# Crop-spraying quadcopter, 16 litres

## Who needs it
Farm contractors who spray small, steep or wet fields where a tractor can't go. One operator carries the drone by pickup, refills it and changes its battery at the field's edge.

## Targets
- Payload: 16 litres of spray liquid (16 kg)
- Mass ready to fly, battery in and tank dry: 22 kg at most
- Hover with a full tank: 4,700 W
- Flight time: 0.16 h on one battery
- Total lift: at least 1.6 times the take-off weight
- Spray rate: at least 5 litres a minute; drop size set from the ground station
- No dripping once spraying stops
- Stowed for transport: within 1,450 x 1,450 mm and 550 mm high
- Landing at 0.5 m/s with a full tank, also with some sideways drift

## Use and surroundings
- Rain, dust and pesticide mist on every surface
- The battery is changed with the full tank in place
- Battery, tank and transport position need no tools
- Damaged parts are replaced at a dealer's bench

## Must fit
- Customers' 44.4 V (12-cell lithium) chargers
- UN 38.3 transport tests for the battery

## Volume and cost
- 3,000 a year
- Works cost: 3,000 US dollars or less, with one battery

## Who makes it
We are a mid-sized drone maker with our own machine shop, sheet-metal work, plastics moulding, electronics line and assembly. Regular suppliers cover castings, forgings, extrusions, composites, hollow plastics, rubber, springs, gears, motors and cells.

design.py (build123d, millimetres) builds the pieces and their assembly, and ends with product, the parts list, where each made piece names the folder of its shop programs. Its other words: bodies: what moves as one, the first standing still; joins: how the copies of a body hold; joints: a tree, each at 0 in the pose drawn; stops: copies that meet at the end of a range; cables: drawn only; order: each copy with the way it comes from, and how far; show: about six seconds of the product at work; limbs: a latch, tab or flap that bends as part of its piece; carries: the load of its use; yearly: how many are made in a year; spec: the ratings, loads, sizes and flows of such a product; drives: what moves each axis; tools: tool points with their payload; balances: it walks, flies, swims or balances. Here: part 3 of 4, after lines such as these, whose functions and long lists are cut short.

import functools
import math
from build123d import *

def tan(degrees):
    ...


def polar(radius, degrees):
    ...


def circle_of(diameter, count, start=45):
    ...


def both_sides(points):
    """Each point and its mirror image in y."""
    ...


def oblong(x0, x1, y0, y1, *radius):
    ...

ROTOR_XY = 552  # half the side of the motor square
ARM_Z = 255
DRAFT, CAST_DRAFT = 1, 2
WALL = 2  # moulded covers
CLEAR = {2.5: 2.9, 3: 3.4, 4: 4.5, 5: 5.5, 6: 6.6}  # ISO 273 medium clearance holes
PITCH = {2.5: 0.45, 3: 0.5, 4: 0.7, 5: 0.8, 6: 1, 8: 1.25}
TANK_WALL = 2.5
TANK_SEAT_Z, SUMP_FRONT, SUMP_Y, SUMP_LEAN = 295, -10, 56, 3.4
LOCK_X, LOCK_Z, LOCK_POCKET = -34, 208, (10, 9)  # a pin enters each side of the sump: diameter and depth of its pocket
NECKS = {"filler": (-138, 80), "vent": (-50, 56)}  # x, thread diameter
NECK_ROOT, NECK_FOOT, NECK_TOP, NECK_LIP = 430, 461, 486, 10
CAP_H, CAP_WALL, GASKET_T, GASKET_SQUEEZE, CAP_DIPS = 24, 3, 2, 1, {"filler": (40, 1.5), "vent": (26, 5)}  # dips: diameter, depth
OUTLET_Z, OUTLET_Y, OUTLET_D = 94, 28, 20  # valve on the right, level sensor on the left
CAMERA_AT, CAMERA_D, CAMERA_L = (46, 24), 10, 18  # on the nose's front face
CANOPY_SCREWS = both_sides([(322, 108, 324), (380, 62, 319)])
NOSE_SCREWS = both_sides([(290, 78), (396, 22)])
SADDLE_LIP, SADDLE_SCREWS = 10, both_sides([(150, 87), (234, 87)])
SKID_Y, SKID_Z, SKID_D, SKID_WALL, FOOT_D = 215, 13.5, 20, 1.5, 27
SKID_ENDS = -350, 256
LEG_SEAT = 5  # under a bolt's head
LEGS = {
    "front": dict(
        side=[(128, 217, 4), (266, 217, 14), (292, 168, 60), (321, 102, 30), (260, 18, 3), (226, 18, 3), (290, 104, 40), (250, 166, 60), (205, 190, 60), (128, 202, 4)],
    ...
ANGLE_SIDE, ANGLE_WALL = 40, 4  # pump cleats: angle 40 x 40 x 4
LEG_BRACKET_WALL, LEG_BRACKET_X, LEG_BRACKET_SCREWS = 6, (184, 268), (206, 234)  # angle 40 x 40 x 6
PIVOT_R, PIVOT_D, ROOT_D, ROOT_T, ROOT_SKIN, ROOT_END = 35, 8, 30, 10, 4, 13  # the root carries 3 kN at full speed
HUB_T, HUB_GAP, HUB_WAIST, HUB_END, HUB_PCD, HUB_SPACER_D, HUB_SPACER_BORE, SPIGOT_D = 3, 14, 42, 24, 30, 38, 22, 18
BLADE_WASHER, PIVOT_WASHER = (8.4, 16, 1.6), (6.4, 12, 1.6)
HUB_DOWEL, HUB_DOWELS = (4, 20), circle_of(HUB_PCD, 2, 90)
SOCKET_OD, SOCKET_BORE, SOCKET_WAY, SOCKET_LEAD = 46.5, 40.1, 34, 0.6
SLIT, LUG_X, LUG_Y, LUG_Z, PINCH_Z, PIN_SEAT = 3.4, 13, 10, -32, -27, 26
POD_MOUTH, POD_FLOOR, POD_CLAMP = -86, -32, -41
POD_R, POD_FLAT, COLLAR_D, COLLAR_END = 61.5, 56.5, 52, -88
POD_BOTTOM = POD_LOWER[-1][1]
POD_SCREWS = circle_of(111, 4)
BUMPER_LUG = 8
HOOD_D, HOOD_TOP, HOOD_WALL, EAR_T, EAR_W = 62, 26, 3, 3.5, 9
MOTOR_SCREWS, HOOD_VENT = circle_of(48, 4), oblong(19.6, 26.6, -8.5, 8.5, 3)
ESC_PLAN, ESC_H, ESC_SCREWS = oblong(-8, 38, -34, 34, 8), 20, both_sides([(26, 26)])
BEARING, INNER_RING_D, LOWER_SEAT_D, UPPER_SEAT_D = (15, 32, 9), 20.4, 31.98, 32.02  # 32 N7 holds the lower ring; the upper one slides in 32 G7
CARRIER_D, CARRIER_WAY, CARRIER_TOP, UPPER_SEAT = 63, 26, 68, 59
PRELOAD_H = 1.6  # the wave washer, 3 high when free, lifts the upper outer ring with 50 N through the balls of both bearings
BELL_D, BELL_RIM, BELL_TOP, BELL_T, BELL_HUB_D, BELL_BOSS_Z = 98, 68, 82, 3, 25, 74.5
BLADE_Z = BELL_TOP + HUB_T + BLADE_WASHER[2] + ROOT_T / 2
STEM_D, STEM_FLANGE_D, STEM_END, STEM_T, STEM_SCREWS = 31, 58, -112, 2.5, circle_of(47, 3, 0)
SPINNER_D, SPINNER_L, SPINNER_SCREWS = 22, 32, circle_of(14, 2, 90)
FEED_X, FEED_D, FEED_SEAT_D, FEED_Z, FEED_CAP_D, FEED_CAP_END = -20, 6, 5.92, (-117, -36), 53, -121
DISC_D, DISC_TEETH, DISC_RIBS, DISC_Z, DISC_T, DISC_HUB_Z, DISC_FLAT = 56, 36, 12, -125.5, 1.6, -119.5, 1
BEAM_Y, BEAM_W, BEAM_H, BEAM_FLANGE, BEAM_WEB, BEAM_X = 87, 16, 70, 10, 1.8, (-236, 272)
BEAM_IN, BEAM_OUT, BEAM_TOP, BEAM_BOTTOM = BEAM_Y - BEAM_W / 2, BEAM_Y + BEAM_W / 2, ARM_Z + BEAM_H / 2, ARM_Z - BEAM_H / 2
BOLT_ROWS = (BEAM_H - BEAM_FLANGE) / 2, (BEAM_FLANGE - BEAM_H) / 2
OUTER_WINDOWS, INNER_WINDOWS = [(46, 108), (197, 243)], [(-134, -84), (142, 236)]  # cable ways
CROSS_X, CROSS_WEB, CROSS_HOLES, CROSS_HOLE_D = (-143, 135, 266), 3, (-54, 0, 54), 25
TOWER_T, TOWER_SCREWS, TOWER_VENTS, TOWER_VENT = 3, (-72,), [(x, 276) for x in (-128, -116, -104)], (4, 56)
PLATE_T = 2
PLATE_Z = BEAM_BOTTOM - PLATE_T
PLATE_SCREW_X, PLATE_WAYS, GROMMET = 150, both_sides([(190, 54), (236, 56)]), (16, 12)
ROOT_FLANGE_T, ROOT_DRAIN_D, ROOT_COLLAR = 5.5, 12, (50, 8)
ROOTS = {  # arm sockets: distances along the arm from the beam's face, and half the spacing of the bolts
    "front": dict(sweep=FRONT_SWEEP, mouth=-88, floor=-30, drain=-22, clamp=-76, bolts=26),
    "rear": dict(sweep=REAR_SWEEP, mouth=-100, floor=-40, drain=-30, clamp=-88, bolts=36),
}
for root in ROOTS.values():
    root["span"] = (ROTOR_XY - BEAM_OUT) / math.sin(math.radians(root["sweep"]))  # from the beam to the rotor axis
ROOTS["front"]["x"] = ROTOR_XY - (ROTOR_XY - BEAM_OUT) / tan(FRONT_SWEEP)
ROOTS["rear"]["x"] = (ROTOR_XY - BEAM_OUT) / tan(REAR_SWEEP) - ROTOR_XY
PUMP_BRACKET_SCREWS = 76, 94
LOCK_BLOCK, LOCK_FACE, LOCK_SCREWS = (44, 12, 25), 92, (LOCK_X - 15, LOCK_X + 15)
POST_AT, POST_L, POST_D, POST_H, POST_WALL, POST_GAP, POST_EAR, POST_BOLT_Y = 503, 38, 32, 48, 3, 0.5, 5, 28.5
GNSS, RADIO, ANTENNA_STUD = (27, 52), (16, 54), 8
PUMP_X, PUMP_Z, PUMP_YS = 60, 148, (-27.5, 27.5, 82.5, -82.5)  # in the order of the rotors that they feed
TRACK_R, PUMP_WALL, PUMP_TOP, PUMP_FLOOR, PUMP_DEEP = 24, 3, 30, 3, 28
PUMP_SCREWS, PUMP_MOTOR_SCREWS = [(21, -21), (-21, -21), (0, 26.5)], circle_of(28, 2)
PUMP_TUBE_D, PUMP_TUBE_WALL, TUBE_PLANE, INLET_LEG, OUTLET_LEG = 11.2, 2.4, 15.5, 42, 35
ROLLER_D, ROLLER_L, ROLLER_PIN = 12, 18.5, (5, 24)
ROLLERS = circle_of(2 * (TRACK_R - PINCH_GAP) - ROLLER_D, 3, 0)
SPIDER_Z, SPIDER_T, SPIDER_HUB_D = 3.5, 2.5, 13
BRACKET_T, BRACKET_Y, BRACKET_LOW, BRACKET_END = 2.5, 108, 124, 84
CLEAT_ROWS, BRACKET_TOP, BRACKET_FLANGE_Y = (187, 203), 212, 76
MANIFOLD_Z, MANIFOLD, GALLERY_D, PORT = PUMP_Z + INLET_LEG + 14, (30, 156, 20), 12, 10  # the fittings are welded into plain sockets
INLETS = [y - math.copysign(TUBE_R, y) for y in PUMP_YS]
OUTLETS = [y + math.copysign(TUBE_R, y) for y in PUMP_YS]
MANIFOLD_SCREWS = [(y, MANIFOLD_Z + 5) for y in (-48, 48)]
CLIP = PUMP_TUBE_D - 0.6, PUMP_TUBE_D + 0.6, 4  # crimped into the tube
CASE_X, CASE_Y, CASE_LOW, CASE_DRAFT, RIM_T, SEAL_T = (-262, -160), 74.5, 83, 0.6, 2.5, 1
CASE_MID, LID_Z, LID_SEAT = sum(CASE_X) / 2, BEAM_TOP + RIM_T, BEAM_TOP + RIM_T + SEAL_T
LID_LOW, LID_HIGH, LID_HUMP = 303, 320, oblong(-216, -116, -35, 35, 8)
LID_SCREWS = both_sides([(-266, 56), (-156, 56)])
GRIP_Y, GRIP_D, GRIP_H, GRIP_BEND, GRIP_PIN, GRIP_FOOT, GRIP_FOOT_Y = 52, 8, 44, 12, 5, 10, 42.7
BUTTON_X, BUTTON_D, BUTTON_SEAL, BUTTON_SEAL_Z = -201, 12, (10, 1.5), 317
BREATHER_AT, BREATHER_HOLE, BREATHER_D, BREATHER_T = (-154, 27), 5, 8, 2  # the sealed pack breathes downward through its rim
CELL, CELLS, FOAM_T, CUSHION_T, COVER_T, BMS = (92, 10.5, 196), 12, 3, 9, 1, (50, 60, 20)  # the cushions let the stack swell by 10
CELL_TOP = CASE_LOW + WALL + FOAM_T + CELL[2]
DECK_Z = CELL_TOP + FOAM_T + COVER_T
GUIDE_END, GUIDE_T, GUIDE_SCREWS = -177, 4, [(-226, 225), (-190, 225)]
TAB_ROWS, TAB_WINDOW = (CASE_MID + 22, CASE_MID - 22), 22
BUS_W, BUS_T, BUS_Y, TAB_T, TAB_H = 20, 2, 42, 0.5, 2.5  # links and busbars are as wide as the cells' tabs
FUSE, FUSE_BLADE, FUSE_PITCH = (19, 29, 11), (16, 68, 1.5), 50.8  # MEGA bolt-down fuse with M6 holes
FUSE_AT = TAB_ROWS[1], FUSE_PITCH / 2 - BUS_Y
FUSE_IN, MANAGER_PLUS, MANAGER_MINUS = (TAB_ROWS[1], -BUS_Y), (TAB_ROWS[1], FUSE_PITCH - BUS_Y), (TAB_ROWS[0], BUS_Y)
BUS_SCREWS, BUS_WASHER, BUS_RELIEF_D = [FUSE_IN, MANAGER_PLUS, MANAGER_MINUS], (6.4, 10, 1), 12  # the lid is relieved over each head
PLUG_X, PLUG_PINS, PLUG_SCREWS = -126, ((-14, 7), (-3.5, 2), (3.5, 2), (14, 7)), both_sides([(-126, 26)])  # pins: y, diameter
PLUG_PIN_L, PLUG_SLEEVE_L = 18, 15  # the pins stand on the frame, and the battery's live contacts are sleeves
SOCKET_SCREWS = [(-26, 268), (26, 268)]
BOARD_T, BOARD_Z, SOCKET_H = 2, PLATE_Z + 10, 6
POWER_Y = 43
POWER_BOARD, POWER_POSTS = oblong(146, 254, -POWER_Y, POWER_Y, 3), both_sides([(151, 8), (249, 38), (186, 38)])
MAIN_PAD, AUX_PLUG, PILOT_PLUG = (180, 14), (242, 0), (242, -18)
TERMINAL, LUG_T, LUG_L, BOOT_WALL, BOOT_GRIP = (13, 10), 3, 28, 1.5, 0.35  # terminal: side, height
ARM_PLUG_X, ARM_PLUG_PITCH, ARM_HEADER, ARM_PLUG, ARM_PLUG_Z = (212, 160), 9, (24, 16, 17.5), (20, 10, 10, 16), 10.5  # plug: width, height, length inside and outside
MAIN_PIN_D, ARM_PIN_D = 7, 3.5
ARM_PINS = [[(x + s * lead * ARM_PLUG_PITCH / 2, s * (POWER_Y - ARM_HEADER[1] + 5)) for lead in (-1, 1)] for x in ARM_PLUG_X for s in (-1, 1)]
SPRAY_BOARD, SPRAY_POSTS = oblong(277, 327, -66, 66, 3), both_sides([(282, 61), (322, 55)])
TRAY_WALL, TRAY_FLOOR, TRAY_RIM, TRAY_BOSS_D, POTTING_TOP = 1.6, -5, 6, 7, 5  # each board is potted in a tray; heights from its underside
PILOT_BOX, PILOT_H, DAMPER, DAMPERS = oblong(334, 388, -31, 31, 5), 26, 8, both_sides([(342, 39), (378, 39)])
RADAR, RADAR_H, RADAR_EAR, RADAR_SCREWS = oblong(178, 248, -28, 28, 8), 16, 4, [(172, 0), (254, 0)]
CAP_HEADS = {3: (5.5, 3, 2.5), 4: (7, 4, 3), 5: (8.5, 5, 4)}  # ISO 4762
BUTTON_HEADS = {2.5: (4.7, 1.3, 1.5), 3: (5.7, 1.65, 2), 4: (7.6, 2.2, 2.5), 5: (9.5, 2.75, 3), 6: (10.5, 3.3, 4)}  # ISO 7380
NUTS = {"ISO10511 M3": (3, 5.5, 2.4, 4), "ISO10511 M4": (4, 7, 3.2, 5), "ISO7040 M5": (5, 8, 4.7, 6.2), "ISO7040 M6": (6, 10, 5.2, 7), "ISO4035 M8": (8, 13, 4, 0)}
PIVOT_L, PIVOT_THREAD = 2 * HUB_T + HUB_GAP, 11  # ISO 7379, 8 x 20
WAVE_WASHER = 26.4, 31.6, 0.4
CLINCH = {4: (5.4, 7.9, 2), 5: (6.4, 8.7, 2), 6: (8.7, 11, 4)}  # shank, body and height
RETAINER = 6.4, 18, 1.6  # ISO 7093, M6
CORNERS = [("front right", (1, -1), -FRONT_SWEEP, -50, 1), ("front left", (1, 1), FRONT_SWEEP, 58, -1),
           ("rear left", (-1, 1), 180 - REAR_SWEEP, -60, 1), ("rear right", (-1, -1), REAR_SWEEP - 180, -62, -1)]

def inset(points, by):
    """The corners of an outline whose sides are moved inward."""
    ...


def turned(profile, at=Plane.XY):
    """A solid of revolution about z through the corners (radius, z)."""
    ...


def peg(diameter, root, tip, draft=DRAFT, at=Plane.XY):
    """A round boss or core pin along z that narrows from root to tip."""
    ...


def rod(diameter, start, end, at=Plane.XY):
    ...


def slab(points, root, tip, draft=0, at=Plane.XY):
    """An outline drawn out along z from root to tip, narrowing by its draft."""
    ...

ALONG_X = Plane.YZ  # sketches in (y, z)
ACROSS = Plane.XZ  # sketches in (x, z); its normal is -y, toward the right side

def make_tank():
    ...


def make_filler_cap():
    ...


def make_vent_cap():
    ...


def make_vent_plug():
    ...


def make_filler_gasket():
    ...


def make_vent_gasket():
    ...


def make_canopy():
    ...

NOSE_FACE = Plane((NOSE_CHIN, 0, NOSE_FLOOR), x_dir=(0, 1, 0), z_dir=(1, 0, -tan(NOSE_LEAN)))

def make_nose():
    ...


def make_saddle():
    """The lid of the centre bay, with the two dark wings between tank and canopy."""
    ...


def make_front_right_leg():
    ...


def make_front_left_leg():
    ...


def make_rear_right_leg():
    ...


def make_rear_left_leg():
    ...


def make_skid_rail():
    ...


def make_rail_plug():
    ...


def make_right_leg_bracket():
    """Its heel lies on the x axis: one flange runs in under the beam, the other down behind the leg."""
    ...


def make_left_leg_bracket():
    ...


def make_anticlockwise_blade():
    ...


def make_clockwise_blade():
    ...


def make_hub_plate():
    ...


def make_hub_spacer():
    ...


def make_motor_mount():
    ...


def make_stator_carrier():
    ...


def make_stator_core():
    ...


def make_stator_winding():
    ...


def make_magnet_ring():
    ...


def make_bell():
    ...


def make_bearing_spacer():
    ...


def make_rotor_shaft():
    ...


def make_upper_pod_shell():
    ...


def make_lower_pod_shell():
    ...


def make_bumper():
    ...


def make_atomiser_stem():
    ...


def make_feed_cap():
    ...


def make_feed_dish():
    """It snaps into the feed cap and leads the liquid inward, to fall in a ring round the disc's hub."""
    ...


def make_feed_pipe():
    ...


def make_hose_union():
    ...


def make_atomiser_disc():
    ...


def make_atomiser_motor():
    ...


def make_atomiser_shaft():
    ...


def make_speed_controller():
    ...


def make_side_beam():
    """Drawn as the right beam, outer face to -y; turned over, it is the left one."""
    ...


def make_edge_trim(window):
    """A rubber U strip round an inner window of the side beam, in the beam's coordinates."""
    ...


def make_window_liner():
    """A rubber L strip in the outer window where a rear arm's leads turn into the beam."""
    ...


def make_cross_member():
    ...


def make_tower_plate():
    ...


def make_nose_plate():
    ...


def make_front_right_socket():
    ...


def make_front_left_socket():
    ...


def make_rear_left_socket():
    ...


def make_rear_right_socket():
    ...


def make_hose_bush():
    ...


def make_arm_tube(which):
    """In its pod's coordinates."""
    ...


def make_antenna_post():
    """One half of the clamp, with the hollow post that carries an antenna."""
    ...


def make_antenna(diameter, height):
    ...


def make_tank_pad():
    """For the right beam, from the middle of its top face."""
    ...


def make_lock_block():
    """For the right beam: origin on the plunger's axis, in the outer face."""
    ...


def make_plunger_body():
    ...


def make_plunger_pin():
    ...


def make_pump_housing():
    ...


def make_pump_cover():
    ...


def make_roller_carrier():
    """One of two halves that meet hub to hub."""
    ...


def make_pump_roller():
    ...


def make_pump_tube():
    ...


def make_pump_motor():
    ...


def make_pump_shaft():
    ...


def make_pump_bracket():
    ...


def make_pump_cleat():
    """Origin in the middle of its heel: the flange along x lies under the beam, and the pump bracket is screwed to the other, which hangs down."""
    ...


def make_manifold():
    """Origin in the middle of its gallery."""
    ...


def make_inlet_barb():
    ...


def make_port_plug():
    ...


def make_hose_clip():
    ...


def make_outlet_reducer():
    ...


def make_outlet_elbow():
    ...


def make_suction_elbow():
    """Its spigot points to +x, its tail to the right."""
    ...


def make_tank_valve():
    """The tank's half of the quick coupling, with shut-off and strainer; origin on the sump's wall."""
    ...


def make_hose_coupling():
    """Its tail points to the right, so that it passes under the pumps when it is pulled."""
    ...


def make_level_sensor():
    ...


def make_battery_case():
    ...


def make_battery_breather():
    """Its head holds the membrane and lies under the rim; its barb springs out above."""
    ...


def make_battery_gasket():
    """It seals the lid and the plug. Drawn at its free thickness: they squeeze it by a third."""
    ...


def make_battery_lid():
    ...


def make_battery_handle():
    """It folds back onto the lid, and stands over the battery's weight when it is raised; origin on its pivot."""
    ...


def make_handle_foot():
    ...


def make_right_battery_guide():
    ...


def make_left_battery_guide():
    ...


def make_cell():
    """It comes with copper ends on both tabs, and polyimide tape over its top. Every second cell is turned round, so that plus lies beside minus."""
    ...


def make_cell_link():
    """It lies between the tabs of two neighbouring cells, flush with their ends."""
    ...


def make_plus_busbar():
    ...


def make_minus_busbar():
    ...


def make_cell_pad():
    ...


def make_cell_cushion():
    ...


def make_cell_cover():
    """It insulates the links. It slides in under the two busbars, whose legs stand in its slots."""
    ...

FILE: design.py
def make_battery_manager():
    """Two copper terminals take the cells' current: plus has a captive nut and lies under the fuse's blade, minus lies on its busbar."""
    groove, half = BUTTON_SEAL_Z - DECK_Z, BUS_W / 2
    with BuildPart() as unit:
        add(slab(oblong(-BMS[0] / 2, BMS[0] / 2 - 2, -BMS[1] / 2, BMS[1] / 2, 5), 0, BMS[2]))
        with Locations(BMS_POLES[0]):
            add([slab(oblong(-half, -BMS_POLES[0][0], -half, half, 2), BUS_RISE, BUS_TOP), rod(CLINCH[6][1], 0, BUS_RISE)])
            Hole(3)
        with Locations(BMS_POLES[1]):
            add(slab(oblong(-half, half, -BUS_Y, half, 2), BUS_TOP, BUS_TOP + FUSE_BLADE[2]))
            Hole(CLEAR[6] / 2)
        with Locations((BUTTON_X - CASE_MID - BMS[0] / 2, 0)):
            add(rod(BUTTON_D, BMS[2], LID_HIGH + 1 - DECK_Z))  # button with its ring of charge lights
            add(turned(oblong(BUTTON_SEAL[0] / 2, BUTTON_D, groove - 1, groove + 1)), mode=Mode.SUBTRACT)
    return unit.part


def make_button_seal():
    with BuildPart() as seal:
        Torus(sum(BUTTON_SEAL) / 2, BUTTON_SEAL[1] / 2)
    return seal.part


def make_battery_fuse():
    with BuildPart() as fuse:
        add(slab(oblong(-FUSE[0] / 2, FUSE[0] / 2, -FUSE[1] / 2, FUSE[1] / 2, 3), 0, FUSE[2]))
        with BuildSketch(Plane.XY.offset(BUS_TOP)):
            RectangleRounded(*FUSE_BLADE[:2], 3)
            with GridLocations(1, FUSE_PITCH, 1, 2):
                Circle(CLEAR[6] / 2, mode=Mode.SUBTRACT)
        extrude(amount=FUSE_BLADE[2])
    return fuse.part


def make_battery_plug():
    """Its contacts lie behind the case's rim, out of reach of fingers and tools."""
    with BuildPart() as plug:
        add([slab(oblong(-6.5, 6.5, -30, 30, 5), 0, 12), slab(oblong(-6.5, 5.5, -20, 20, 3), 0, PLUG_SLEEVE_L + WALL)])
        for y, d in PLUG_PINS:
            with Locations((0, y)):
                add(rod(d, 0, PLUG_SLEEVE_L), mode=Mode.SUBTRACT)
        with Locations(*[(0, y) for x, y in PLUG_SCREWS]):
            add(rod(3, 0, 7), mode=Mode.SUBTRACT)
    return plug.part


def make_battery_socket():
    """Origin in the middle of the face that its pins stand on."""
    web = CROSS_X[0] + CROSS_WEB / 2 - PLUG_X
    with BuildPart() as socket:
        add([slab(oblong(-10, 10, -21, 21, 3), -30, 0), slab(oblong(web, web + 5, -32, 32), -30, -14), slab(oblong(web, 0, -18, 18), -30, -14)])
        for y, d in PLUG_PINS:
            with Locations((0, y)):
                add(turned([(0, 0), (d / 2, 0), (d / 2, PLUG_PIN_L, 1), (0, PLUG_PIN_L)]))
        with Locations(*[(0, y, z - BEAM_TOP) for y, z in SOCKET_SCREWS]):
            add(rod(CLEAR[4], web, web + 5, ALONG_X), mode=Mode.SUBTRACT)
    return socket.part


def board(plan, posts):
    with BuildPart() as laminate:
        add(slab(plan, 0, BOARD_T))
        with Locations(*posts):
            Hole(1.6)
    return laminate.part


def make_power_board():
    with BuildPart() as laminate:
        add(board(POWER_BOARD, POWER_POSTS))
        with Locations(*both_sides([MAIN_PAD])):
            Hole(MAIN_PIN_D / 2)
        with Locations(*[pin for pins in ARM_PINS for pin in pins]):
            Hole(ARM_PIN_D / 2)
    return laminate.part


def make_spray_board():
    return board(SPRAY_BOARD, SPRAY_POSTS)


def tray_room(plan, posts, top):
    with BuildPart() as room:
        add(slab(inset(plan, -0.8), TRAY_FLOOR + TRAY_WALL, top, -DRAFT))
        with Locations(*posts):
            add(peg(TRAY_BOSS_D, TRAY_FLOOR, 0, 3), mode=Mode.SUBTRACT)
    return room.part


def tray(plan, posts):
    with BuildPart() as part:
        add(slab(inset(plan, -1 - TRAY_WALL), TRAY_RIM, TRAY_FLOOR, DRAFT))
        add(tray_room(plan, posts, TRAY_RIM), mode=Mode.SUBTRACT)
        with Locations(*posts):
            add(peg(CLEAR[3] + 0.2, 0, TRAY_FLOOR), mode=Mode.SUBTRACT)
    return part.part


def make_power_tray():
    return tray(POWER_BOARD, POWER_POSTS)


def make_spray_tray():
    return tray(SPRAY_BOARD, SPRAY_POSTS)


def potting(plan, posts, *units):
    """It covers the board, the small parts and the feet of the sockets; pins keep a well free for each screw."""
    with BuildPart() as resin:
        add(tray_room(plan, posts, POTTING_TOP))
        add([slab(plan, 0, BOARD_T), *units], mode=Mode.SUBTRACT)
        with Locations(*posts):
            add(rod(TRAY_BOSS_D, BOARD_T, POTTING_TOP), mode=Mode.SUBTRACT)
    return resin.part


def make_power_potting():
    return potting(POWER_BOARD, POWER_POSTS, *copies(make_main_terminal(), TERMINALS), *copies(make_arm_header(), HEADERS))


def make_spray_potting():
    return potting(SPRAY_BOARD, SPRAY_POSTS)


def terminal_plan():
    half = TERMINAL[0] / 2
    return oblong(-half, half, -half, half, 1)


def make_main_terminal():
    with BuildPart() as terminal:
        add(slab(terminal_plan(), 0, TERMINAL[1]))
        add(rod(6, 1, TERMINAL[1]), mode=Mode.SUBTRACT)
    return terminal.part


def make_main_lug():
    """Its barrel points to -y."""
    with BuildPart() as lug:
        add(slab(oblong(-6, 6, -14, 6, 4), 0, LUG_T))
        with Locations((0, 0, LUG_T)):
            add(rod(10, 11, LUG_L, ACROSS))
        Hole(3.2)
    return lug.part


def make_terminal_boot():
    """Drawn at its free size: it is stretched over terminal and lug."""
    low, roof = POTTING_TOP - BOARD_T, TERMINAL[1] + LUG_T + 4
    with BuildPart() as boot:
        add(slab(inset(terminal_plan(), -BOOT_WALL), low, roof + BOOT_WALL))
        add([slab(inset(terminal_plan(), BOOT_GRIP), low, roof), slab(inset(oblong(-6, 6, -12, 0), BOOT_GRIP), TERMINAL[1] + BOOT_GRIP, TERMINAL[1] + LUG_T - BOOT_GRIP)], mode=Mode.SUBTRACT)
    return boot.part


def arm_plug_shape(start, end):
    """Two corners of larger radius key it."""
    half, low, high = ARM_PLUG[0] / 2, ARM_PLUG_Z - ARM_PLUG[1] / 2, ARM_PLUG_Z + ARM_PLUG[1] / 2
    return slab([(-half, low, 1), (half, low, 4), (half, high, 4), (-half, high, 1)], start, end, at=ACROSS)


def make_arm_header():
    """Origin on the board, under the middle of its mouth, which faces -y."""
    width, deep, high = ARM_HEADER
    with BuildPart() as header:
        add(slab(oblong(-width / 2, width / 2, 0, deep, 1), 0, high))
        add(arm_plug_shape(-ARM_PLUG[2], 0), mode=Mode.SUBTRACT)
    return header.part


def make_arm_plug():
    top = ARM_HEADER[2]
    with BuildPart() as plug:
        add(arm_plug_shape(-ARM_PLUG[2], ARM_PLUG[3]))
        add(slab([(-6, ARM_PLUG_Z), (-3, ARM_PLUG_Z), (-3, top), (6, top), (6, top + 1.5), (-12, top + 2.5), (-12, top + 1), (-6, top)], -3, 3, at=ALONG_X))  # latch
    return plug.part


def make_flight_controller():
    (x0, y0, _), (x1, y1, _) = PILOT_BOX[0], PILOT_BOX[2]
    with BuildPart() as unit:
        add([slab(PILOT_BOX, 0, PILOT_H), slab(oblong(x0 + 2, x1 - 4, y0 - 13, y1 + 13, 4), 0, 2)])
        with Locations(((x0 + x1) / 2, 0, PILOT_H)), GridLocations(1, 7, 1, 7):
            Box(x1 - x0 - 14, 3.5, 4, mode=Mode.SUBTRACT)
        with Locations(*DAMPERS):
            Hole(CLEAR[3] / 2)
    return unit.part


def make_camera():
    r = CAMERA_D / 2
    return turned([(0, -CAMERA_L), (r, -CAMERA_L, 1), (r, 0), (r + 2, 0), (r + 2, 2, 1), (r - 1, 2), (r - 2, 1), (0, 1.4)])


def make_damper():
    with BuildPart() as damper:
        add([rod(DAMPER, 0, DAMPER), rod(3, -6, 0)])
        add(rod(3, DAMPER - 5, DAMPER), mode=Mode.SUBTRACT)
    return damper.part


def make_terrain_radar():
    with BuildPart() as radar:
        add([slab(RADAR, 0, -RADAR_H, 8), slab(oblong(RADAR_SCREWS[0][0] - 6, RADAR_SCREWS[1][0] + 6, -8, 8, 5), 0, -RADAR_EAR)])
        with Locations(*RADAR_SCREWS):
            Hole(CLEAR[4] / 2)
    return radar.part


def ring(bore, outside, height):
    with BuildPart() as part:
        with BuildSketch():
            Circle(outside / 2)
            Circle(bore / 2, mode=Mode.SUBTRACT)
        extrude(amount=height)
    return part.part


def hexagon(flats):
    return circle_of(flats / math.cos(math.radians(30)), 6, 0)


def socket_screw(d, length, head, key):
    """A shank under a head's profile, with a hexagon socket."""
    top = head[-1][1]
    with BuildPart() as screw:
        add(turned([(0, -length), (0.39 * d, -length), (d / 2, 0.12 * d - length), *head, (0, top)]))
        add(slab(hexagon(key), top - 0.55 * key, top), mode=Mode.SUBTRACT)
    return screw.part


def make_cap_screw(d, length):
    across, high, key = CAP_HEADS[d]
    return socket_screw(d, length, [(d / 2, 0), (across / 2, 0), (across / 2, 0.9 * high), (0.45 * across, high)], key)


def make_button_screw(d, length):
    across, high, key = BUTTON_HEADS[d]
    return socket_screw(d, length, [(d / 2, 0), (across / 2, 0), (across / 2, 0.15 * high), (0.39 * across, 0.7 * high, 0.4 * d), (0.23 * across, high)], key)


def make_countersunk_screw(d, length):
    return socket_screw(d, length, [(d / 2, -0.62 * d), (1.12 * d, 0)], 0.6 * d)


def make_pivot_screw():
    return socket_screw(6, PIVOT_THREAD, [(3, 0), (PIVOT_D / 2, 0), (PIVOT_D / 2, PIVOT_L), (6.5, PIVOT_L), (6.5, PIVOT_L + 5), (6, PIVOT_L + 5.5)], 4)


def make_tapping_screw(length):
    with BuildPart() as screw:
        add(turned([(0, -length), (0.3, -length), (1.45, 2.3 - length), (1.45, 0), (2.75, 0), (2.75, 1.4), (1.8, 2.4), (0, 2.4)]))
        with Locations((0, 0, 2.4)), PolarLocations(0, 2, angular_range=180):
            Box(3, 0.7, 2.6, mode=Mode.SUBTRACT)
    return screw.part


def make_nut(name):
    d, flats, high, over_ring = NUTS[name]
    with BuildPart() as nut:
        add(slab(hexagon(flats), 0, high))
        if over_ring:
            add(peg(0.94 * flats, high, over_ring, 15))
        Hole(d / 2)
    return nut.part


def make_clinch_nut(d):
    shank, body, high = CLINCH[d]
    with BuildPart() as nut:
        add([rod(shank, -0.9, 0), rod(body, 0, high)])
        Hole(d / 2)
    return nut.part


def make_dowel(diameter, length):
    with BuildPart() as pin:
        add(rod(diameter, 0, length))
        chamfer(pin.edges().filter_by(GeomType.CIRCLE), 0.3)
    return pin.part


def make_preload_washer():
    bore, outside, t = WAVE_WASHER
    wave = (PRELOAD_H - t) / 2
    rims = [Edge.make_spline([(*polar(d / 2, a), wave + polar(wave, 3 * a)[0]) for a in range(0, 360, 10)], periodic=True) for d in (bore, outside)]
    with BuildPart() as washer:
        extrude(Face.make_surface_from_curves(*rims), amount=t, dir=(0, 0, 1))
    return washer.part


def make_grommet(hole, bore, panel):
    """The panel lies from z = 0 to -panel."""
    lip = hole / 2 + 2.5
    with BuildPart() as grommet:
        add(turned([(bore / 2, 2), (lip, 2, 1), (lip, 0), (hole / 2, 0), (hole / 2, -panel), (lip - 1.3, -panel), (hole / 2 - 0.3, -panel - 2), (bore / 2, -panel - 2)]))
    return grommet.part


def make_blind_grommet():
    with BuildPart() as plug:
        add([make_grommet(CROSS_HOLE_D, CROSS_HOLE_D - 4, CROSS_WEB), rod(CROSS_HOLE_D, 1, 2)])
    return plug.part


# Places
SIDES, CENTRE, OVER = (-1, 1), [(0, 0)], Rot(180, 0, 0)
UP, DOWN, AHEAD, BACK, LEFT, RIGHT = (0, 0, 1), (0, 0, -1), (1, 0, 0), (-1, 0, 0), (0, 1, 0), (0, -1, 0)


def facing(point, way):
    return Plane(point, z_dir=way).location


def up(points, z):
    return [Pos(x, y, z) for x, y in points]


def down(points, z):
    return [Pos(x, y, z) * OVER for x, y in points]


def on_sides(points, way=1):
    """Places (x, z, distance from the middle) on the right and then on the left, facing out or in."""
    return [facing((x, s * y, z), (0, s * way, 0)) for s in SIDES for x, z, y in points]


def on(frames, *places):
    return on([frame * place for frame in frames for place in places[0]], *places[1:]) if places else frames


def copies(piece, places):
    return [place * piece for place in places]


def point(frame, *local):
    return [round(v, 3) for v in (frame * Pos(*local)).position]


BEAMS = [Pos(0, -BEAM_Y, ARM_Z), Pos(0, BEAM_Y, ARM_Z) * OVER]
ARM_ROOTS = [ROOTS[name.split()[0]] for name, *_ in CORNERS]
PODS = [Pos(x * ROTOR_XY, y * ROTOR_XY, ARM_Z) * Rot(0, 0, heading) for _, (x, y), heading, *_ in CORNERS]
ROTORS = [Pos(x * ROTOR_XY, y * ROTOR_XY, ARM_Z) * Rot(0, 0, angle) for _, (x, y), _, angle, _ in CORNERS]
SOCKETS = [pod * Pos(-root["span"], 0, 0) * Rot(0, 0, 180) for pod, root in zip(PODS, ARM_ROOTS)]
CLAMPS = on(PODS, [Pos(POD_CLAMP, 0, 0)]) + [SOCKETS[k] * Pos(root["clamp"], 0, 0) * Rot(0, 0, 180 * (k % 2)) for k, root in enumerate(ARM_ROOTS)]
POSTS = on(PODS[2:], [Pos(-POST_AT, 0, 0)])
PIVOTS = [Rot(0, 0, angle) * Pos(PIVOT_R, 0, 0) for angle in (0, 180)]
BEARING_PLACES = [Pos(0, 0, HOOD_TOP), Pos(0, 0, UPPER_SEAT)]
PUMPS = [Plane((PUMP_X, y, PUMP_Z), x_dir=RIGHT, z_dir=BACK).location for y in PUMP_YS]
SPIDERS = on(PUMPS, [Rot(0, 0, 90)])
ROLLER_PLACES = on(SPIDERS, up(ROLLERS, TUBE_PLANE - ROLLER_L / 2))
NECK_PLACES = [Pos(x, 0, NECK_TOP) for x, d in NECKS.values()]
ON_BOARDS = [Pos(0, 0, BOARD_Z)]
TERMINALS = [Pos(MAIN_PAD[0], s * MAIN_PAD[1], BOARD_T) * Rot(0, 0, 90 + 90 * s) for s in SIDES]
HEADERS = [Pos(x, s * POWER_Y, BOARD_T) * Rot(0, 0, 90 + 90 * s) for s in SIDES for x in ARM_PLUG_X]
LOCKS = [Pos(LOCK_X, s * LOCK_FACE, LOCK_Z) * Rot(0, 0, 90 + 90 * s) for s in SIDES]
LEG_PADS = [size["back"][-1][0] for size in LEGS.values()]
RAIL_BOLTS = [x for size in LEGS.values() for x in size["rail_bolts"]]
TUBE_X, OUTLET_TOP = PUMP_X - TUBE_PLANE, PUMP_Z + OUTLET_LEG
CELL_YS = [(k - (CELLS - 1) / 2) * CELL[1] for k in range(CELLS)]
BMS_X = CASE_MID + BMS[0] / 2
BMS_POLES = [(x - BMS_X, y) for x, y in (MANAGER_PLUS, MANAGER_MINUS)]
BUS_RISE, BUS_TOP = CLINCH[6][2], CLINCH[6][2] + BUS_T  # over the cell cover
LINK_Z, BUS_Z, BUS_WASHER_Z = CELL_TOP + TAB_H - BUS_T, DECK_Z + BUS_RISE, DECK_Z + BUS_TOP + FUSE_BLADE[2]
BUS_HEEL, BUS_LEG, BUS_REACH = CELL_YS[-1] - TAB_T / 2 - BUS_Y, BUS_Z - LINK_Z, MANAGER_MINUS[0] - TAB_ROWS[1]

if __name__ == "__main__":
    assembly = Compound(children=[
        *copies(make_side_beam(), BEAMS),  # Side beam
        *copies(make_edge_trim(INNER_WINDOWS[0]), BEAMS),  # Rear edge trim
        *copies(make_edge_trim(INNER_WINDOWS[1]), BEAMS),  # Front edge trim
        *copies(make_window_liner(), BEAMS),  # Window liner
        *copies(make_cross_member(), [Pos(x, 0, ARM_Z) for x in CROSS_X]),  # Cross member
        *copies(make_grommet(CROSS_HOLE_D, CROSS_HOLE_D - 4, CROSS_WEB), [facing((CROSS_X[2] + CROSS_WEB / 2, y, ARM_Z), AHEAD) for y in CROSS_HOLES]),  # Frame grommet
        *copies(make_blind_grommet(), [facing((CROSS_X[1] - CROSS_WEB / 2, y, ARM_Z), BACK) for y in CROSS_HOLES]),  # Blind grommet
        *copies(make_tower_plate(), [ACROSS.offset(y).location for y in (BEAM_OUT, -BEAM_OUT - TOWER_T)]),  # Tower plate
        Pos(0, 0, PLATE_Z) * make_nose_plate(),  # Nose plate-1
        *copies(make_cap_screw(5, 30), on_sides([(x, ARM_Z + z, BEAM_OUT + TOWER_T * (x < 0)) for x in CROSS_X for z in BOLT_ROWS])),  # Frame screw
        *copies(make_button_screw(5, 12), on_sides([(x, ARM_Z + z, BEAM_OUT + TOWER_T) for x in TOWER_SCREWS for z in BOLT_ROWS])),  # Tower screw
        *copies(make_button_screw(5, 10), down(both_sides([(PLATE_SCREW_X, BEAM_Y)]), PLATE_Z)),  # Plate screw
        SOCKETS[0] * make_front_right_socket(),  # Front right socket-1
        SOCKETS[1] * make_front_left_socket(),  # Front left socket-1
        SOCKETS[2] * make_rear_left_socket(),  # Rear left socket-1
        SOCKETS[3] * make_rear_right_socket(),  # Rear right socket-1
        *copies(make_cap_screw(5, 16), on_sides([(r["x"] + s * r["bolts"], ARM_Z + z, BEAM_OUT + ROOT_FLANGE_T) for r in ROOTS.values() for s in (-1, 1) for z in BOLT_ROWS])),  # Socket bolt
        *copies(make_hose_bush(), on([SOCKETS[3], SOCKETS[2]], [Pos(ROOTS["rear"]["drain"], 0, -SOCKET_OD / 2)])),  # Hose grommet
        *copies(make_arm_tube("front"), PODS[:2]),  # Front arm
        *copies(make_arm_tube("rear"), PODS[2:]),  # Rear arm
        *copies(make_cap_screw(4, 20), [clamp * facing((0, LUG_Y + 0.2, PINCH_Z), LEFT) for clamp in CLAMPS]),  # Pinch screw
        *copies(make_button_screw(5, 8), [clamp * Pos(0, 0, PIN_SEAT) for clamp in CLAMPS]),  # Pin screw
        Pos(0, -LEG_PADS[0], PLATE_Z) * make_right_leg_bracket(),  # Right leg bracket-1
        Pos(0, LEG_PADS[0], PLATE_Z) * make_left_leg_bracket(),  # Left leg bracket-1
        *copies(make_cap_screw(5, 16), down([(x, s * BEAM_Y) for s in SIDES for x in LEG_BRACKET_SCREWS], PLATE_Z - LEG_BRACKET_WALL)),  # Bracket screw
        Pos() * make_front_right_leg(),  # Front right leg-1
        Pos() * make_front_left_leg(),  # Front left leg-1
        Pos() * make_rear_right_leg(),  # Rear right leg-1
        Pos() * make_rear_left_leg(),  # Rear left leg-1
        *copies(make_cap_screw(5, 16), on_sides([(x, z, LEG_PADS[1] + LEG_SEAT) for x, z in LEGS["rear"]["bolts"]])),  # Leg bolt
        *copies(make_cap_screw(5, 20), on_sides([(x, z, LEG_PADS[0] + LEG_SEAT) for x, z in LEGS["front"]["bolts"]])),  # Front leg bolt
        *copies(make_nut("ISO7040 M5"), on_sides([(x, z, LEG_PADS[0] - LEG_BRACKET_WALL) for x, z in LEGS["front"]["bolts"]], -1)),  # Leg nut
        *copies(make_skid_rail(), [Pos(0, s * SKID_Y, SKID_Z) for s in SIDES]),  # Skid rail
        *copies(make_rail_plug(), [Pos(x, s * SKID_Y, SKID_Z) * Rot(0, -90 * end, 0) for s in SIDES for x, end in zip(SKID_ENDS, SIDES)]),  # Rail plug
        *copies(make_button_screw(4, 30), on_sides([(x, SKID_Z, SKID_Y + FOOT_D / 2 + 0.5) for x in RAIL_BOLTS])),  # Rail bolt
        *copies(make_nut("ISO10511 M4"), on_sides([(x, SKID_Z, SKID_Y - SKID_D / 2) for x in RAIL_BOLTS], -1)),  # Rail nut
        *copies(make_motor_mount(), PODS),  # Motor mount
        *copies(make_stator_carrier(), PODS),  # Stator carrier
        *copies(make_cap_screw(5, 50), on(PODS, up(MOTOR_SCREWS, CARRIER_TOP))),  # Motor screw
        *copies(make_stator_core(), PODS),  # Stator core
        *copies(make_stator_winding(), PODS),  # Stator winding
        *copies(make_magnet_ring(), ROTORS),  # Magnet ring
        *copies(ring(INNER_RING_D + 0.2, *BEARING[1:]), on(PODS, BEARING_PLACES)),  # Bearing outer ring
        *copies(ring(BEARING[0], INNER_RING_D, BEARING[2]), on(PODS, BEARING_PLACES)),  # Bearing inner ring
        *copies(make_bearing_spacer(), on(PODS, [Pos(0, 0, HOOD_TOP + BEARING[2])])),  # Bearing spacer
        *copies(make_preload_washer(), on(PODS, [Pos(0, 0, UPPER_SEAT - PRELOAD_H)])),  # Preload washer
        *copies(make_bell(), ROTORS),  # Bell
        *copies(make_rotor_shaft(), ROTORS),  # Rotor shaft
        *copies(ring(*RETAINER), on(PODS, down(CENTRE, HOOD_TOP))),  # Shaft retainer
        *copies(make_button_screw(6, 12), on(PODS, down(CENTRE, HOOD_TOP - RETAINER[2]))),  # Retainer screw
        *copies(make_hub_plate(), on(ROTORS, [Pos(0, 0, BELL_TOP), Pos(0, 0, BELL_TOP + HUB_T + HUB_GAP)])),  # Hub plate
        *copies(make_hub_spacer(), on(ROTORS, [Pos(0, 0, BELL_TOP + HUB_T)])),  # Hub spacer
        *copies(make_dowel(*HUB_DOWEL), on(ROTORS, up(HUB_DOWELS, BELL_TOP))),  # Hub dowel
        *copies(make_button_screw(4, 25), on(ROTORS, up(circle_of(HUB_PCD, 4), BELL_TOP + PIVOT_L))),  # Hub screw
        *copies(make_anticlockwise_blade(), on(ROTORS[::2], PIVOTS, [Pos(0, 0, BLADE_Z)])),  # Anticlockwise blade
        *copies(make_clockwise_blade(), on(ROTORS[1::2], PIVOTS, [Pos(0, 0, BLADE_Z)])),  # Clockwise blade
        *copies(make_pivot_screw(), on(ROTORS, PIVOTS, [Pos(0, 0, BELL_TOP)])),  # Pivot screw
        *copies(ring(*PIVOT_WASHER), on(ROTORS, PIVOTS, down(CENTRE, BELL_TOP))),  # Pivot washer
        *copies(make_nut("ISO7040 M6"), on(ROTORS, PIVOTS, down(CENTRE, BELL_TOP - PIVOT_WASHER[2]))),  # Pivot nut
        *copies(ring(*BLADE_WASHER), on(ROTORS, PIVOTS, [Pos(0, 0, BELL_TOP + HUB_T), Pos(0, 0, BLADE_Z + ROOT_T / 2)])),  # Blade washer
        *copies(ring(*BLADE_WASHER[:2], 0.5), on(ROTORS, PIVOTS, [Pos(0, 0, BLADE_Z + ROOT_T / 2 + BLADE_WASHER[2])])),  # Pivot spring washer
        *copies(make_speed_controller(), PODS),  # Speed controller
        *copies(make_cap_screw(3, 25), on(PODS, down(ESC_SCREWS, -ESC_H))),  # Controller screw
        *copies(make_upper_pod_shell(), PODS),  # Upper pod shell
        *copies(make_lower_pod_shell(), PODS),  # Lower pod shell
        *copies(make_tapping_screw(16), on(PODS, down(POD_SCREWS, -STEM_T))),  # Shell screw
        *copies(make_bumper(), PODS),  # Bumper
        *copies(make_cap_screw(3, 10), on(PODS, [facing((POD_R + STEM_T, 0, BUMPER_LUG / 2), AHEAD)])),  # Bumper screw
        *copies(make_atomiser_stem(), PODS),  # Atomiser stem
        *copies(make_tapping_screw(9.5), on(PODS, down(STEM_SCREWS, POD_BOTTOM - STEM_T))),  # Stem screw
        *copies(make_atomiser_motor(), PODS),  # Atomiser motor
        *copies(make_atomiser_shaft(), PODS),  # Atomiser shaft
        *copies(make_feed_cap(), PODS),  # Feed cap
        *copies(make_feed_dish(), PODS),  # Feed dish
        *copies(make_button_screw(2.5, 10), on(PODS, down(SPINNER_SCREWS, STEM_END - STEM_T))),  # Atomiser screw
        *copies(make_feed_pipe(), on(PODS, [Pos(FEED_X, 0, FEED_Z[0])])),  # Feed pipe
        *copies(make_hose_union(), on(PODS, [Pos(FEED_X, 0, 0)])),  # Hose union
        *copies(make_atomiser_disc(), PODS),  # Atomiser disc
        *copies(make_nut("ISO10511 M3"), on(PODS, down(CENTRE, DISC_Z))),  # Disc nut
        *copies(make_antenna_post(), on(POSTS, [Pos(), OVER])),  # Antenna post
        *copies(make_cap_screw(4, 16), on(POSTS, up(both_sides([(0, POST_BOLT_Y)]), POST_GAP + POST_EAR))),  # Post bolt
        *copies(make_nut("ISO10511 M4"), on(POSTS, down(both_sides([(0, POST_BOLT_Y)]), -POST_GAP - POST_EAR))),  # Post nut
        *copies(make_antenna(*GNSS), on(POSTS, up(CENTRE, POST_H))),  # Satellite antenna
        *copies(make_antenna(*RADIO), on(POSTS, down(CENTRE, -POST_H))),  # Radio antenna
        *copies(make_nut("ISO4035 M8"), on(POSTS, [Pos(), OVER], down(CENTRE, POST_H - POST_WALL))),  # Antenna nut
        Pos() * make_pump_bracket(),  # Pump bracket-1
        *copies(make_pump_cleat(), on(up(both_sides([(PUMP_X + BRACKET_T, BEAM_Y)]), BEAM_BOTTOM), [Rot(-90, 0, 0)])),  # Pump cleat

        *copies(make_button_screw(5, 12), down(both_sides([(x, BEAM_Y) for x in PUMP_BRACKET_SCREWS]), BEAM_BOTTOM - ANGLE_WALL)),  # Cleat screw
        *copies(make_clinch_nut(5), [facing((PUMP_X, s * BEAM_Y, z), BACK) for s in SIDES for z in CLEAT_ROWS]),  # Pump bracket nut
        *copies(make_button_screw(5, 10), [facing((PUMP_X + BRACKET_T + ANGLE_WALL, s * BEAM_Y, z), AHEAD) for s in SIDES for z in CLEAT_ROWS]),  # Pump bracket screw
        *copies(make_pump_motor(), PUMPS),  # Pump motor
        *copies(make_pump_shaft(), SPIDERS),  # Pump shaft
        *copies(make_pump_housing(), PUMPS),  # Pump housing
        *copies(make_countersunk_screw(3, 10), on(PUMPS, up(PUMP_MOTOR_SCREWS, PUMP_FLOOR))),  # Pump motor screw
        *copies(make_roller_carrier(), on(SPIDERS, [Pos(0, 0, SPIDER_Z), Pos(0, 0, 2 * TUBE_PLANE - SPIDER_Z) * OVER])),  # Roller carrier
        *copies(make_dowel(*ROLLER_PIN), on(SPIDERS, up(ROLLERS, TUBE_PLANE - ROLLER_PIN[1] / 2))),  # Roller pin
        *copies(make_pump_roller(), ROLLER_PLACES),  # Pump roller
        *copies(make_pump_tube(), [pump * Pos(0, 0, TUBE_PLANE) * Rot(0, 180 * (y < 0), 0) for pump, y in zip(PUMPS, PUMP_YS)]),  # Pump tube
        *copies(make_pump_cover(), PUMPS),  # Pump cover
        *copies(make_tapping_screw(13), on(PUMPS, up(PUMP_SCREWS, PUMP_DEEP + PUMP_FLOOR))),  # Pump cover screw
        Pos(TUBE_X, 0, MANIFOLD_Z) * make_manifold(),  # Manifold-1
        *copies(make_tapping_screw(9.5), [facing((PUMP_X + BRACKET_T, y, z), AHEAD) for y, z in MANIFOLD_SCREWS]),  # Manifold screw
        *copies(make_port_plug(), on_sides([(TUBE_X, MANIFOLD_Z, MANIFOLD[1] / 2)])),  # Port plug
        *copies(make_inlet_barb(), up([(TUBE_X, y) for y in INLETS], MANIFOLD_Z - MANIFOLD[2] / 2)),  # Inlet barb
        *copies(make_hose_clip(), [Pos(TUBE_X, y, PUMP_Z + leg - CLIP[2] - 0.5) for ends in zip(INLETS, OUTLETS) for y, leg in zip(ends, (INLET_LEG, OUTLET_LEG))]),  # Hose clip
        *copies(make_outlet_elbow(), up([(TUBE_X, y) for y in OUTLETS[:2]], OUTLET_TOP)),  # Outlet elbow
        *copies(make_outlet_reducer(), up([(TUBE_X, y) for y in OUTLETS[2:]], OUTLET_TOP)),  # Outlet reducer
        Pos(PUMP_X - MANIFOLD[0], -OUTLET_Y, MANIFOLD_Z) * make_suction_elbow(),  # Suction elbow-1
        Pos() * make_tank(),  # Tank-1
        *copies(make_tank_pad(), [Pos(0, s * BEAM_Y, BEAM_TOP) * Rot(0, 0, 90 + 90 * s) for s in SIDES]),  # Tank pad
        *copies(make_lock_block(), LOCKS),  # Lock block
        *copies(make_cap_screw(5, 35), down([(x, s * BEAM_Y) for s in SIDES for x in LOCK_SCREWS], BEAM_BOTTOM - LOCK_BLOCK[2])),  # Lock screw
        *copies(make_plunger_body(), on(LOCKS, [ACROSS.location])),  # Plunger body
        *copies(make_plunger_pin(), on(LOCKS, [ACROSS.location])),  # Plunger pin
        NECK_PLACES[0] * make_filler_cap(),  # Filler cap-1
        NECK_PLACES[1] * make_vent_cap(),  # Vent cap-1
        NECK_PLACES[0] * Pos(0, 0, -GASKET_SQUEEZE) * make_filler_gasket(),  # Filler gasket-1
        NECK_PLACES[1] * Pos(0, 0, -GASKET_SQUEEZE) * make_vent_gasket(),  # Vent gasket-1
        NECK_PLACES[1] * make_vent_plug(),  # Vent plug-1
        *copies(make_grommet(OUTLET_D, 15, TANK_WALL), [facing((SUMP_FRONT, s * OUTLET_Y, OUTLET_Z), AHEAD) for s in SIDES]),  # Tank grommet
        Pos(SUMP_FRONT, -OUTLET_Y, OUTLET_Z) * make_tank_valve(),  # Tank valve-1
        Pos(SUMP_FRONT, -OUTLET_Y, OUTLET_Z) * make_hose_coupling(),  # Hose coupling-1
        Pos(SUMP_FRONT, OUTLET_Y, OUTLET_Z) * make_level_sensor(),  # Level sensor-1
        Pos() * make_right_battery_guide(),  # Right battery guide-1
        Pos() * make_left_battery_guide(),  # Left battery guide-1
        *copies(make_countersunk_screw(5, 10), on_sides([(x, z, BEAM_IN - GUIDE_T) for x, z in GUIDE_SCREWS], -1)),  # Guide screw
        Pos(PLUG_X, 0, BEAM_TOP) * make_battery_socket(),  # Battery socket-1
        *copies(make_button_screw(4, 14), [facing((CROSS_X[0] + CROSS_WEB / 2 + 5, y, z), AHEAD) for y, z in SOCKET_SCREWS]),  # Battery socket screw
        *copies(make_nut("ISO10511 M4"), [facing((CROSS_X[0] - CROSS_WEB / 2, y, z), BACK) for y, z in SOCKET_SCREWS]),  # Battery socket nut
        Pos() * make_battery_case(),  # Battery case-1
        Pos(*BREATHER_AT, BEAM_TOP) * make_battery_breather(),  # Battery breather-1
        Pos(0, 0, LID_Z) * make_battery_gasket(),  # Battery gasket-1
        Pos() * make_battery_lid(),  # Battery lid-1
        *copies(make_tapping_screw(9.5), down(LID_SCREWS, BEAM_TOP)),  # Battery screw
        Pos(CASE_MID, 0, LID_LOW + GRIP_FOOT) * Rot(0, -90, 0) * make_battery_handle(),  # Battery handle-1
        *copies(make_handle_foot(), up(both_sides([(CASE_MID, GRIP_FOOT_Y)]), LID_LOW)),  # Handle foot
        *copies(make_button_screw(4, 8), down(both_sides([(CASE_MID, GRIP_FOOT_Y)]), LID_LOW - 3)),  # Handle screw
        *copies(make_cell(), [Pos(CASE_MID, y, CELL_TOP - CELL[2]) for y in CELL_YS]),  # Cell
        *copies(make_cell_link(), [Pos(TAB_ROWS[k % 2], y + CELL[1] / 2, LINK_Z) for k, y in enumerate(CELL_YS[:-1])]),  # Cell link
        *copies(make_cell_pad(), [Pos(CASE_MID, 0, z) for z in (CASE_LOW + WALL, CELL_TOP)]),  # Cell pad
        *copies(make_cell_cushion(), [Pos(CASE_MID, s * CELLS * CELL[1] / 2, CELL_TOP - CELL[2]) * Rot(0, 0, 90 + 90 * s) * ACROSS.location for s in SIDES]),  # Cell cushion
        Pos(CASE_MID, 0, DECK_Z - COVER_T) * make_cell_cover(),  # Cell cover-1
        Pos(BMS_X, 0, DECK_Z) * make_battery_manager(),  # Battery manager-1
        Pos(BUTTON_X, 0, BUTTON_SEAL_Z) * make_button_seal(),  # Button seal-1
        Pos(*FUSE_AT, DECK_Z) * make_battery_fuse(),  # Battery fuse-1
        Pos(*FUSE_IN, BUS_Z) * Rot(0, 0, 180) * make_plus_busbar(),  # Plus busbar-1
        Pos(TAB_ROWS[1], BUS_Y, BUS_Z) * make_minus_busbar(),  # Minus busbar-1
        *copies(make_clinch_nut(6), down([FUSE_IN, MANAGER_MINUS], BUS_Z)),  # Busbar nut
        *copies(ring(*BUS_WASHER), up(BUS_SCREWS, BUS_WASHER_Z)),  # Busbar lock washer
        *copies(make_button_screw(6, 8), up(BUS_SCREWS, BUS_WASHER_Z + BUS_WASHER[2])),  # Busbar screw
        Pos(PLUG_X, 0, LID_SEAT) * make_battery_plug(),  # Battery plug-1
        *copies(make_button_screw(3, 8), down(PLUG_SCREWS, BEAM_TOP)),  # Plug screw
        *copies(ring(3, 4.2, BOARD_Z + TRAY_FLOOR - PLATE_Z), up(POWER_POSTS + SPRAY_POSTS, PLATE_Z)),  # Standoff
        Pos(0, 0, BOARD_Z) * make_power_board(),  # Power board-1
        Pos(0, 0, BOARD_Z) * make_spray_board(),  # Spray board-1
        Pos(0, 0, BOARD_Z) * make_power_tray(),  # Power tray-1
        Pos(0, 0, BOARD_Z) * make_spray_tray(),  # Spray tray-1
        Pos(0, 0, BOARD_Z) * make_power_potting(),  # Power potting-1
        Pos(0, 0, BOARD_Z) * make_spray_potting(),  # Spray potting-1
        *copies(make_main_terminal(), on(ON_BOARDS, TERMINALS)),  # Main terminal
        *copies(make_main_lug(), on(ON_BOARDS, TERMINALS, up(CENTRE, TERMINAL[1]))),  # Main lug
        *copies(make_button_screw(6, 10), on(ON_BOARDS, TERMINALS, up(CENTRE, TERMINAL[1] + LUG_T))),  # Lug screw
        *copies(make_terminal_boot(), on(ON_BOARDS, TERMINALS)),  # Terminal boot
        *copies(make_arm_header(), on(ON_BOARDS, HEADERS)),  # Arm header
        *copies(make_arm_plug(), on(ON_BOARDS, HEADERS)),  # Arm plug
        *copies(make_button_screw(3, 10), up(POWER_POSTS + SPRAY_POSTS, BOARD_Z + BOARD_T)),  # Board screw
        *copies(make_grommet(*GROMMET, PLATE_T), up(PLATE_WAYS, BEAM_BOTTOM)),  # Plate grommet
        *copies(make_damper(), up(DAMPERS, BEAM_BOTTOM)),  # Damper
        *copies(make_nut("ISO10511 M3"), down(DAMPERS, PLATE_Z)),  # Damper nut
        Pos(0, 0, BEAM_BOTTOM + DAMPER) * make_flight_controller(),  # Flight controller-1
        *copies(make_button_screw(3, 6), up(DAMPERS, BEAM_BOTTOM + DAMPER + 2)),  # Damper screw
        Pos(0, 0, PLATE_Z) * make_terrain_radar(),  # Terrain radar-1
        *copies(make_button_screw(4, 8), down(RADAR_SCREWS, PLATE_Z - RADAR_EAR)),  # Radar screw
        *copies(make_clinch_nut(4), up(NOSE_SCREWS + RADAR_SCREWS, BEAM_BOTTOM)),  # Clinch nut
        Pos() * make_nose(),  # Nose-1
        NOSE_FACE.location * Pos(*CAMERA_AT) * make_camera(),  # Camera-1
        *copies(make_button_screw(4, 6), down(NOSE_SCREWS, PLATE_Z - WALL)),  # Nose screw
        Pos() * make_canopy(),  # Canopy-1
        *copies(make_tapping_screw(13), [Pos(x, y, z - 2.5) * OVER for x, y, z in CANOPY_SCREWS]),  # Canopy screw
        Pos() * make_saddle(),  # Saddle-1
        *copies(make_button_screw(5, 10), up(SADDLE_SCREWS, BEAM_TOP + WALL)),  # Saddle screw
    ])

RED, BLACK, GREY, CREAM = "#e0142f plastic", "#1d1f23 plastic", "#8b909b plastic", "#f0e6c8 plastic"
MOTOR = "frameless brushless outrunner motor 8328, 36N40P, 80 KV, 44.4 V, 4.5 N m, 8 N m and 2.9 kW peak"
SPINNER = "sealed brushless motor 22 x 32 with driver, 48 V 50 W, 16000 rpm, 0.03 N m, 0.05 peak"
HANDLE = "folding handle 8 mm, 104 mm wide, M4, with detents flat and upright"
ARM_CONNECTOR = "sealed, keyed and latching two-pole power connector, IP67, 60 V 60 A, 100 A peak"
PLUNGER = "index plunger M16x1.5, pin 8, travel 8, with rest position"
GEAR_MOTOR = "brushless planetary gear motor 36 mm with Hall sensors and driver, 10:1, 48 V 45 W, 600 rpm, 0.6 N m, 1.2 peak"


def made(folder, material, finish, **more):
    return {"folder": folder, "material": material, "finish": finish, **more}


def bought(name, material, finish, grams, **more):
    return {"bought": name, "material": material, "finish": finish, "grams": grams, **more}


def standard(name):
    """Stainless. Every screw in tapped metal, and the thin antenna nuts, are set with thread locker."""
    return {"bought": name, "material": "stainless steel 304", "finish": "stainless steel"}


def thread(male, d, at, start, end, pitch=None):
    return {"male": male, "d": d, "pitch": pitch or PITCH[d], "from": [*at, start], "to": [*at, end]}


def each(name, count, group=0):
    """The names of one group of copies."""
    return [f"{name}-{group * count + k + 1}" for k in range(count)]


def put(names, way, travel=40):
    return {"put": [names] if isinstance(names, str) else names, "from": list(way), "travel": travel}


def way_of(frame, *local):
    return [round(v, 6) for v in (frame * Pos(*local)).position - frame.position]


def cable(d, finish, *corners):
    """A lead or hose along straight runs, with bends of three diameters where there is room."""
    corners = [Vector(*p) for p in corners]
    runs = [q - p for p, q in zip(corners, corners[1:])]
    backs = [0, *(3.2 * d * tan(a.get_angle(b) / 2) for a, b in zip(runs, runs[1:])), 0]
    room = [min(1, 0.98 * run.length / max(a + b, 1)) for run, a, b in zip(runs, backs, backs[1:])]
    through = [(corners[0], runs[0])]
    for k in range(1, len(runs)):
        back = backs[k] * min(room[k - 1:k + 1])
        through += [(corners[k] - runs[k - 1].normalized() * back, runs[k - 1]), (corners[k] + runs[k].normalized() * back, runs[k])]
    through.append((corners[-1], runs[-1]))
    return {"d": d, "finish": finish, "through": [["frame", [round(v, 2) for v in p], [round(v, 4) for v in way.normalized()]] for p, way in through]}


ARMS = ["Front arm-1", "Front arm-2", "Rear arm-1", "Rear arm-2"]
bodies, joints, stops, drives, joins, arm_steps, pump_steps, propeller_steps = {"frame": []}, [], [], [], [], [], [], []
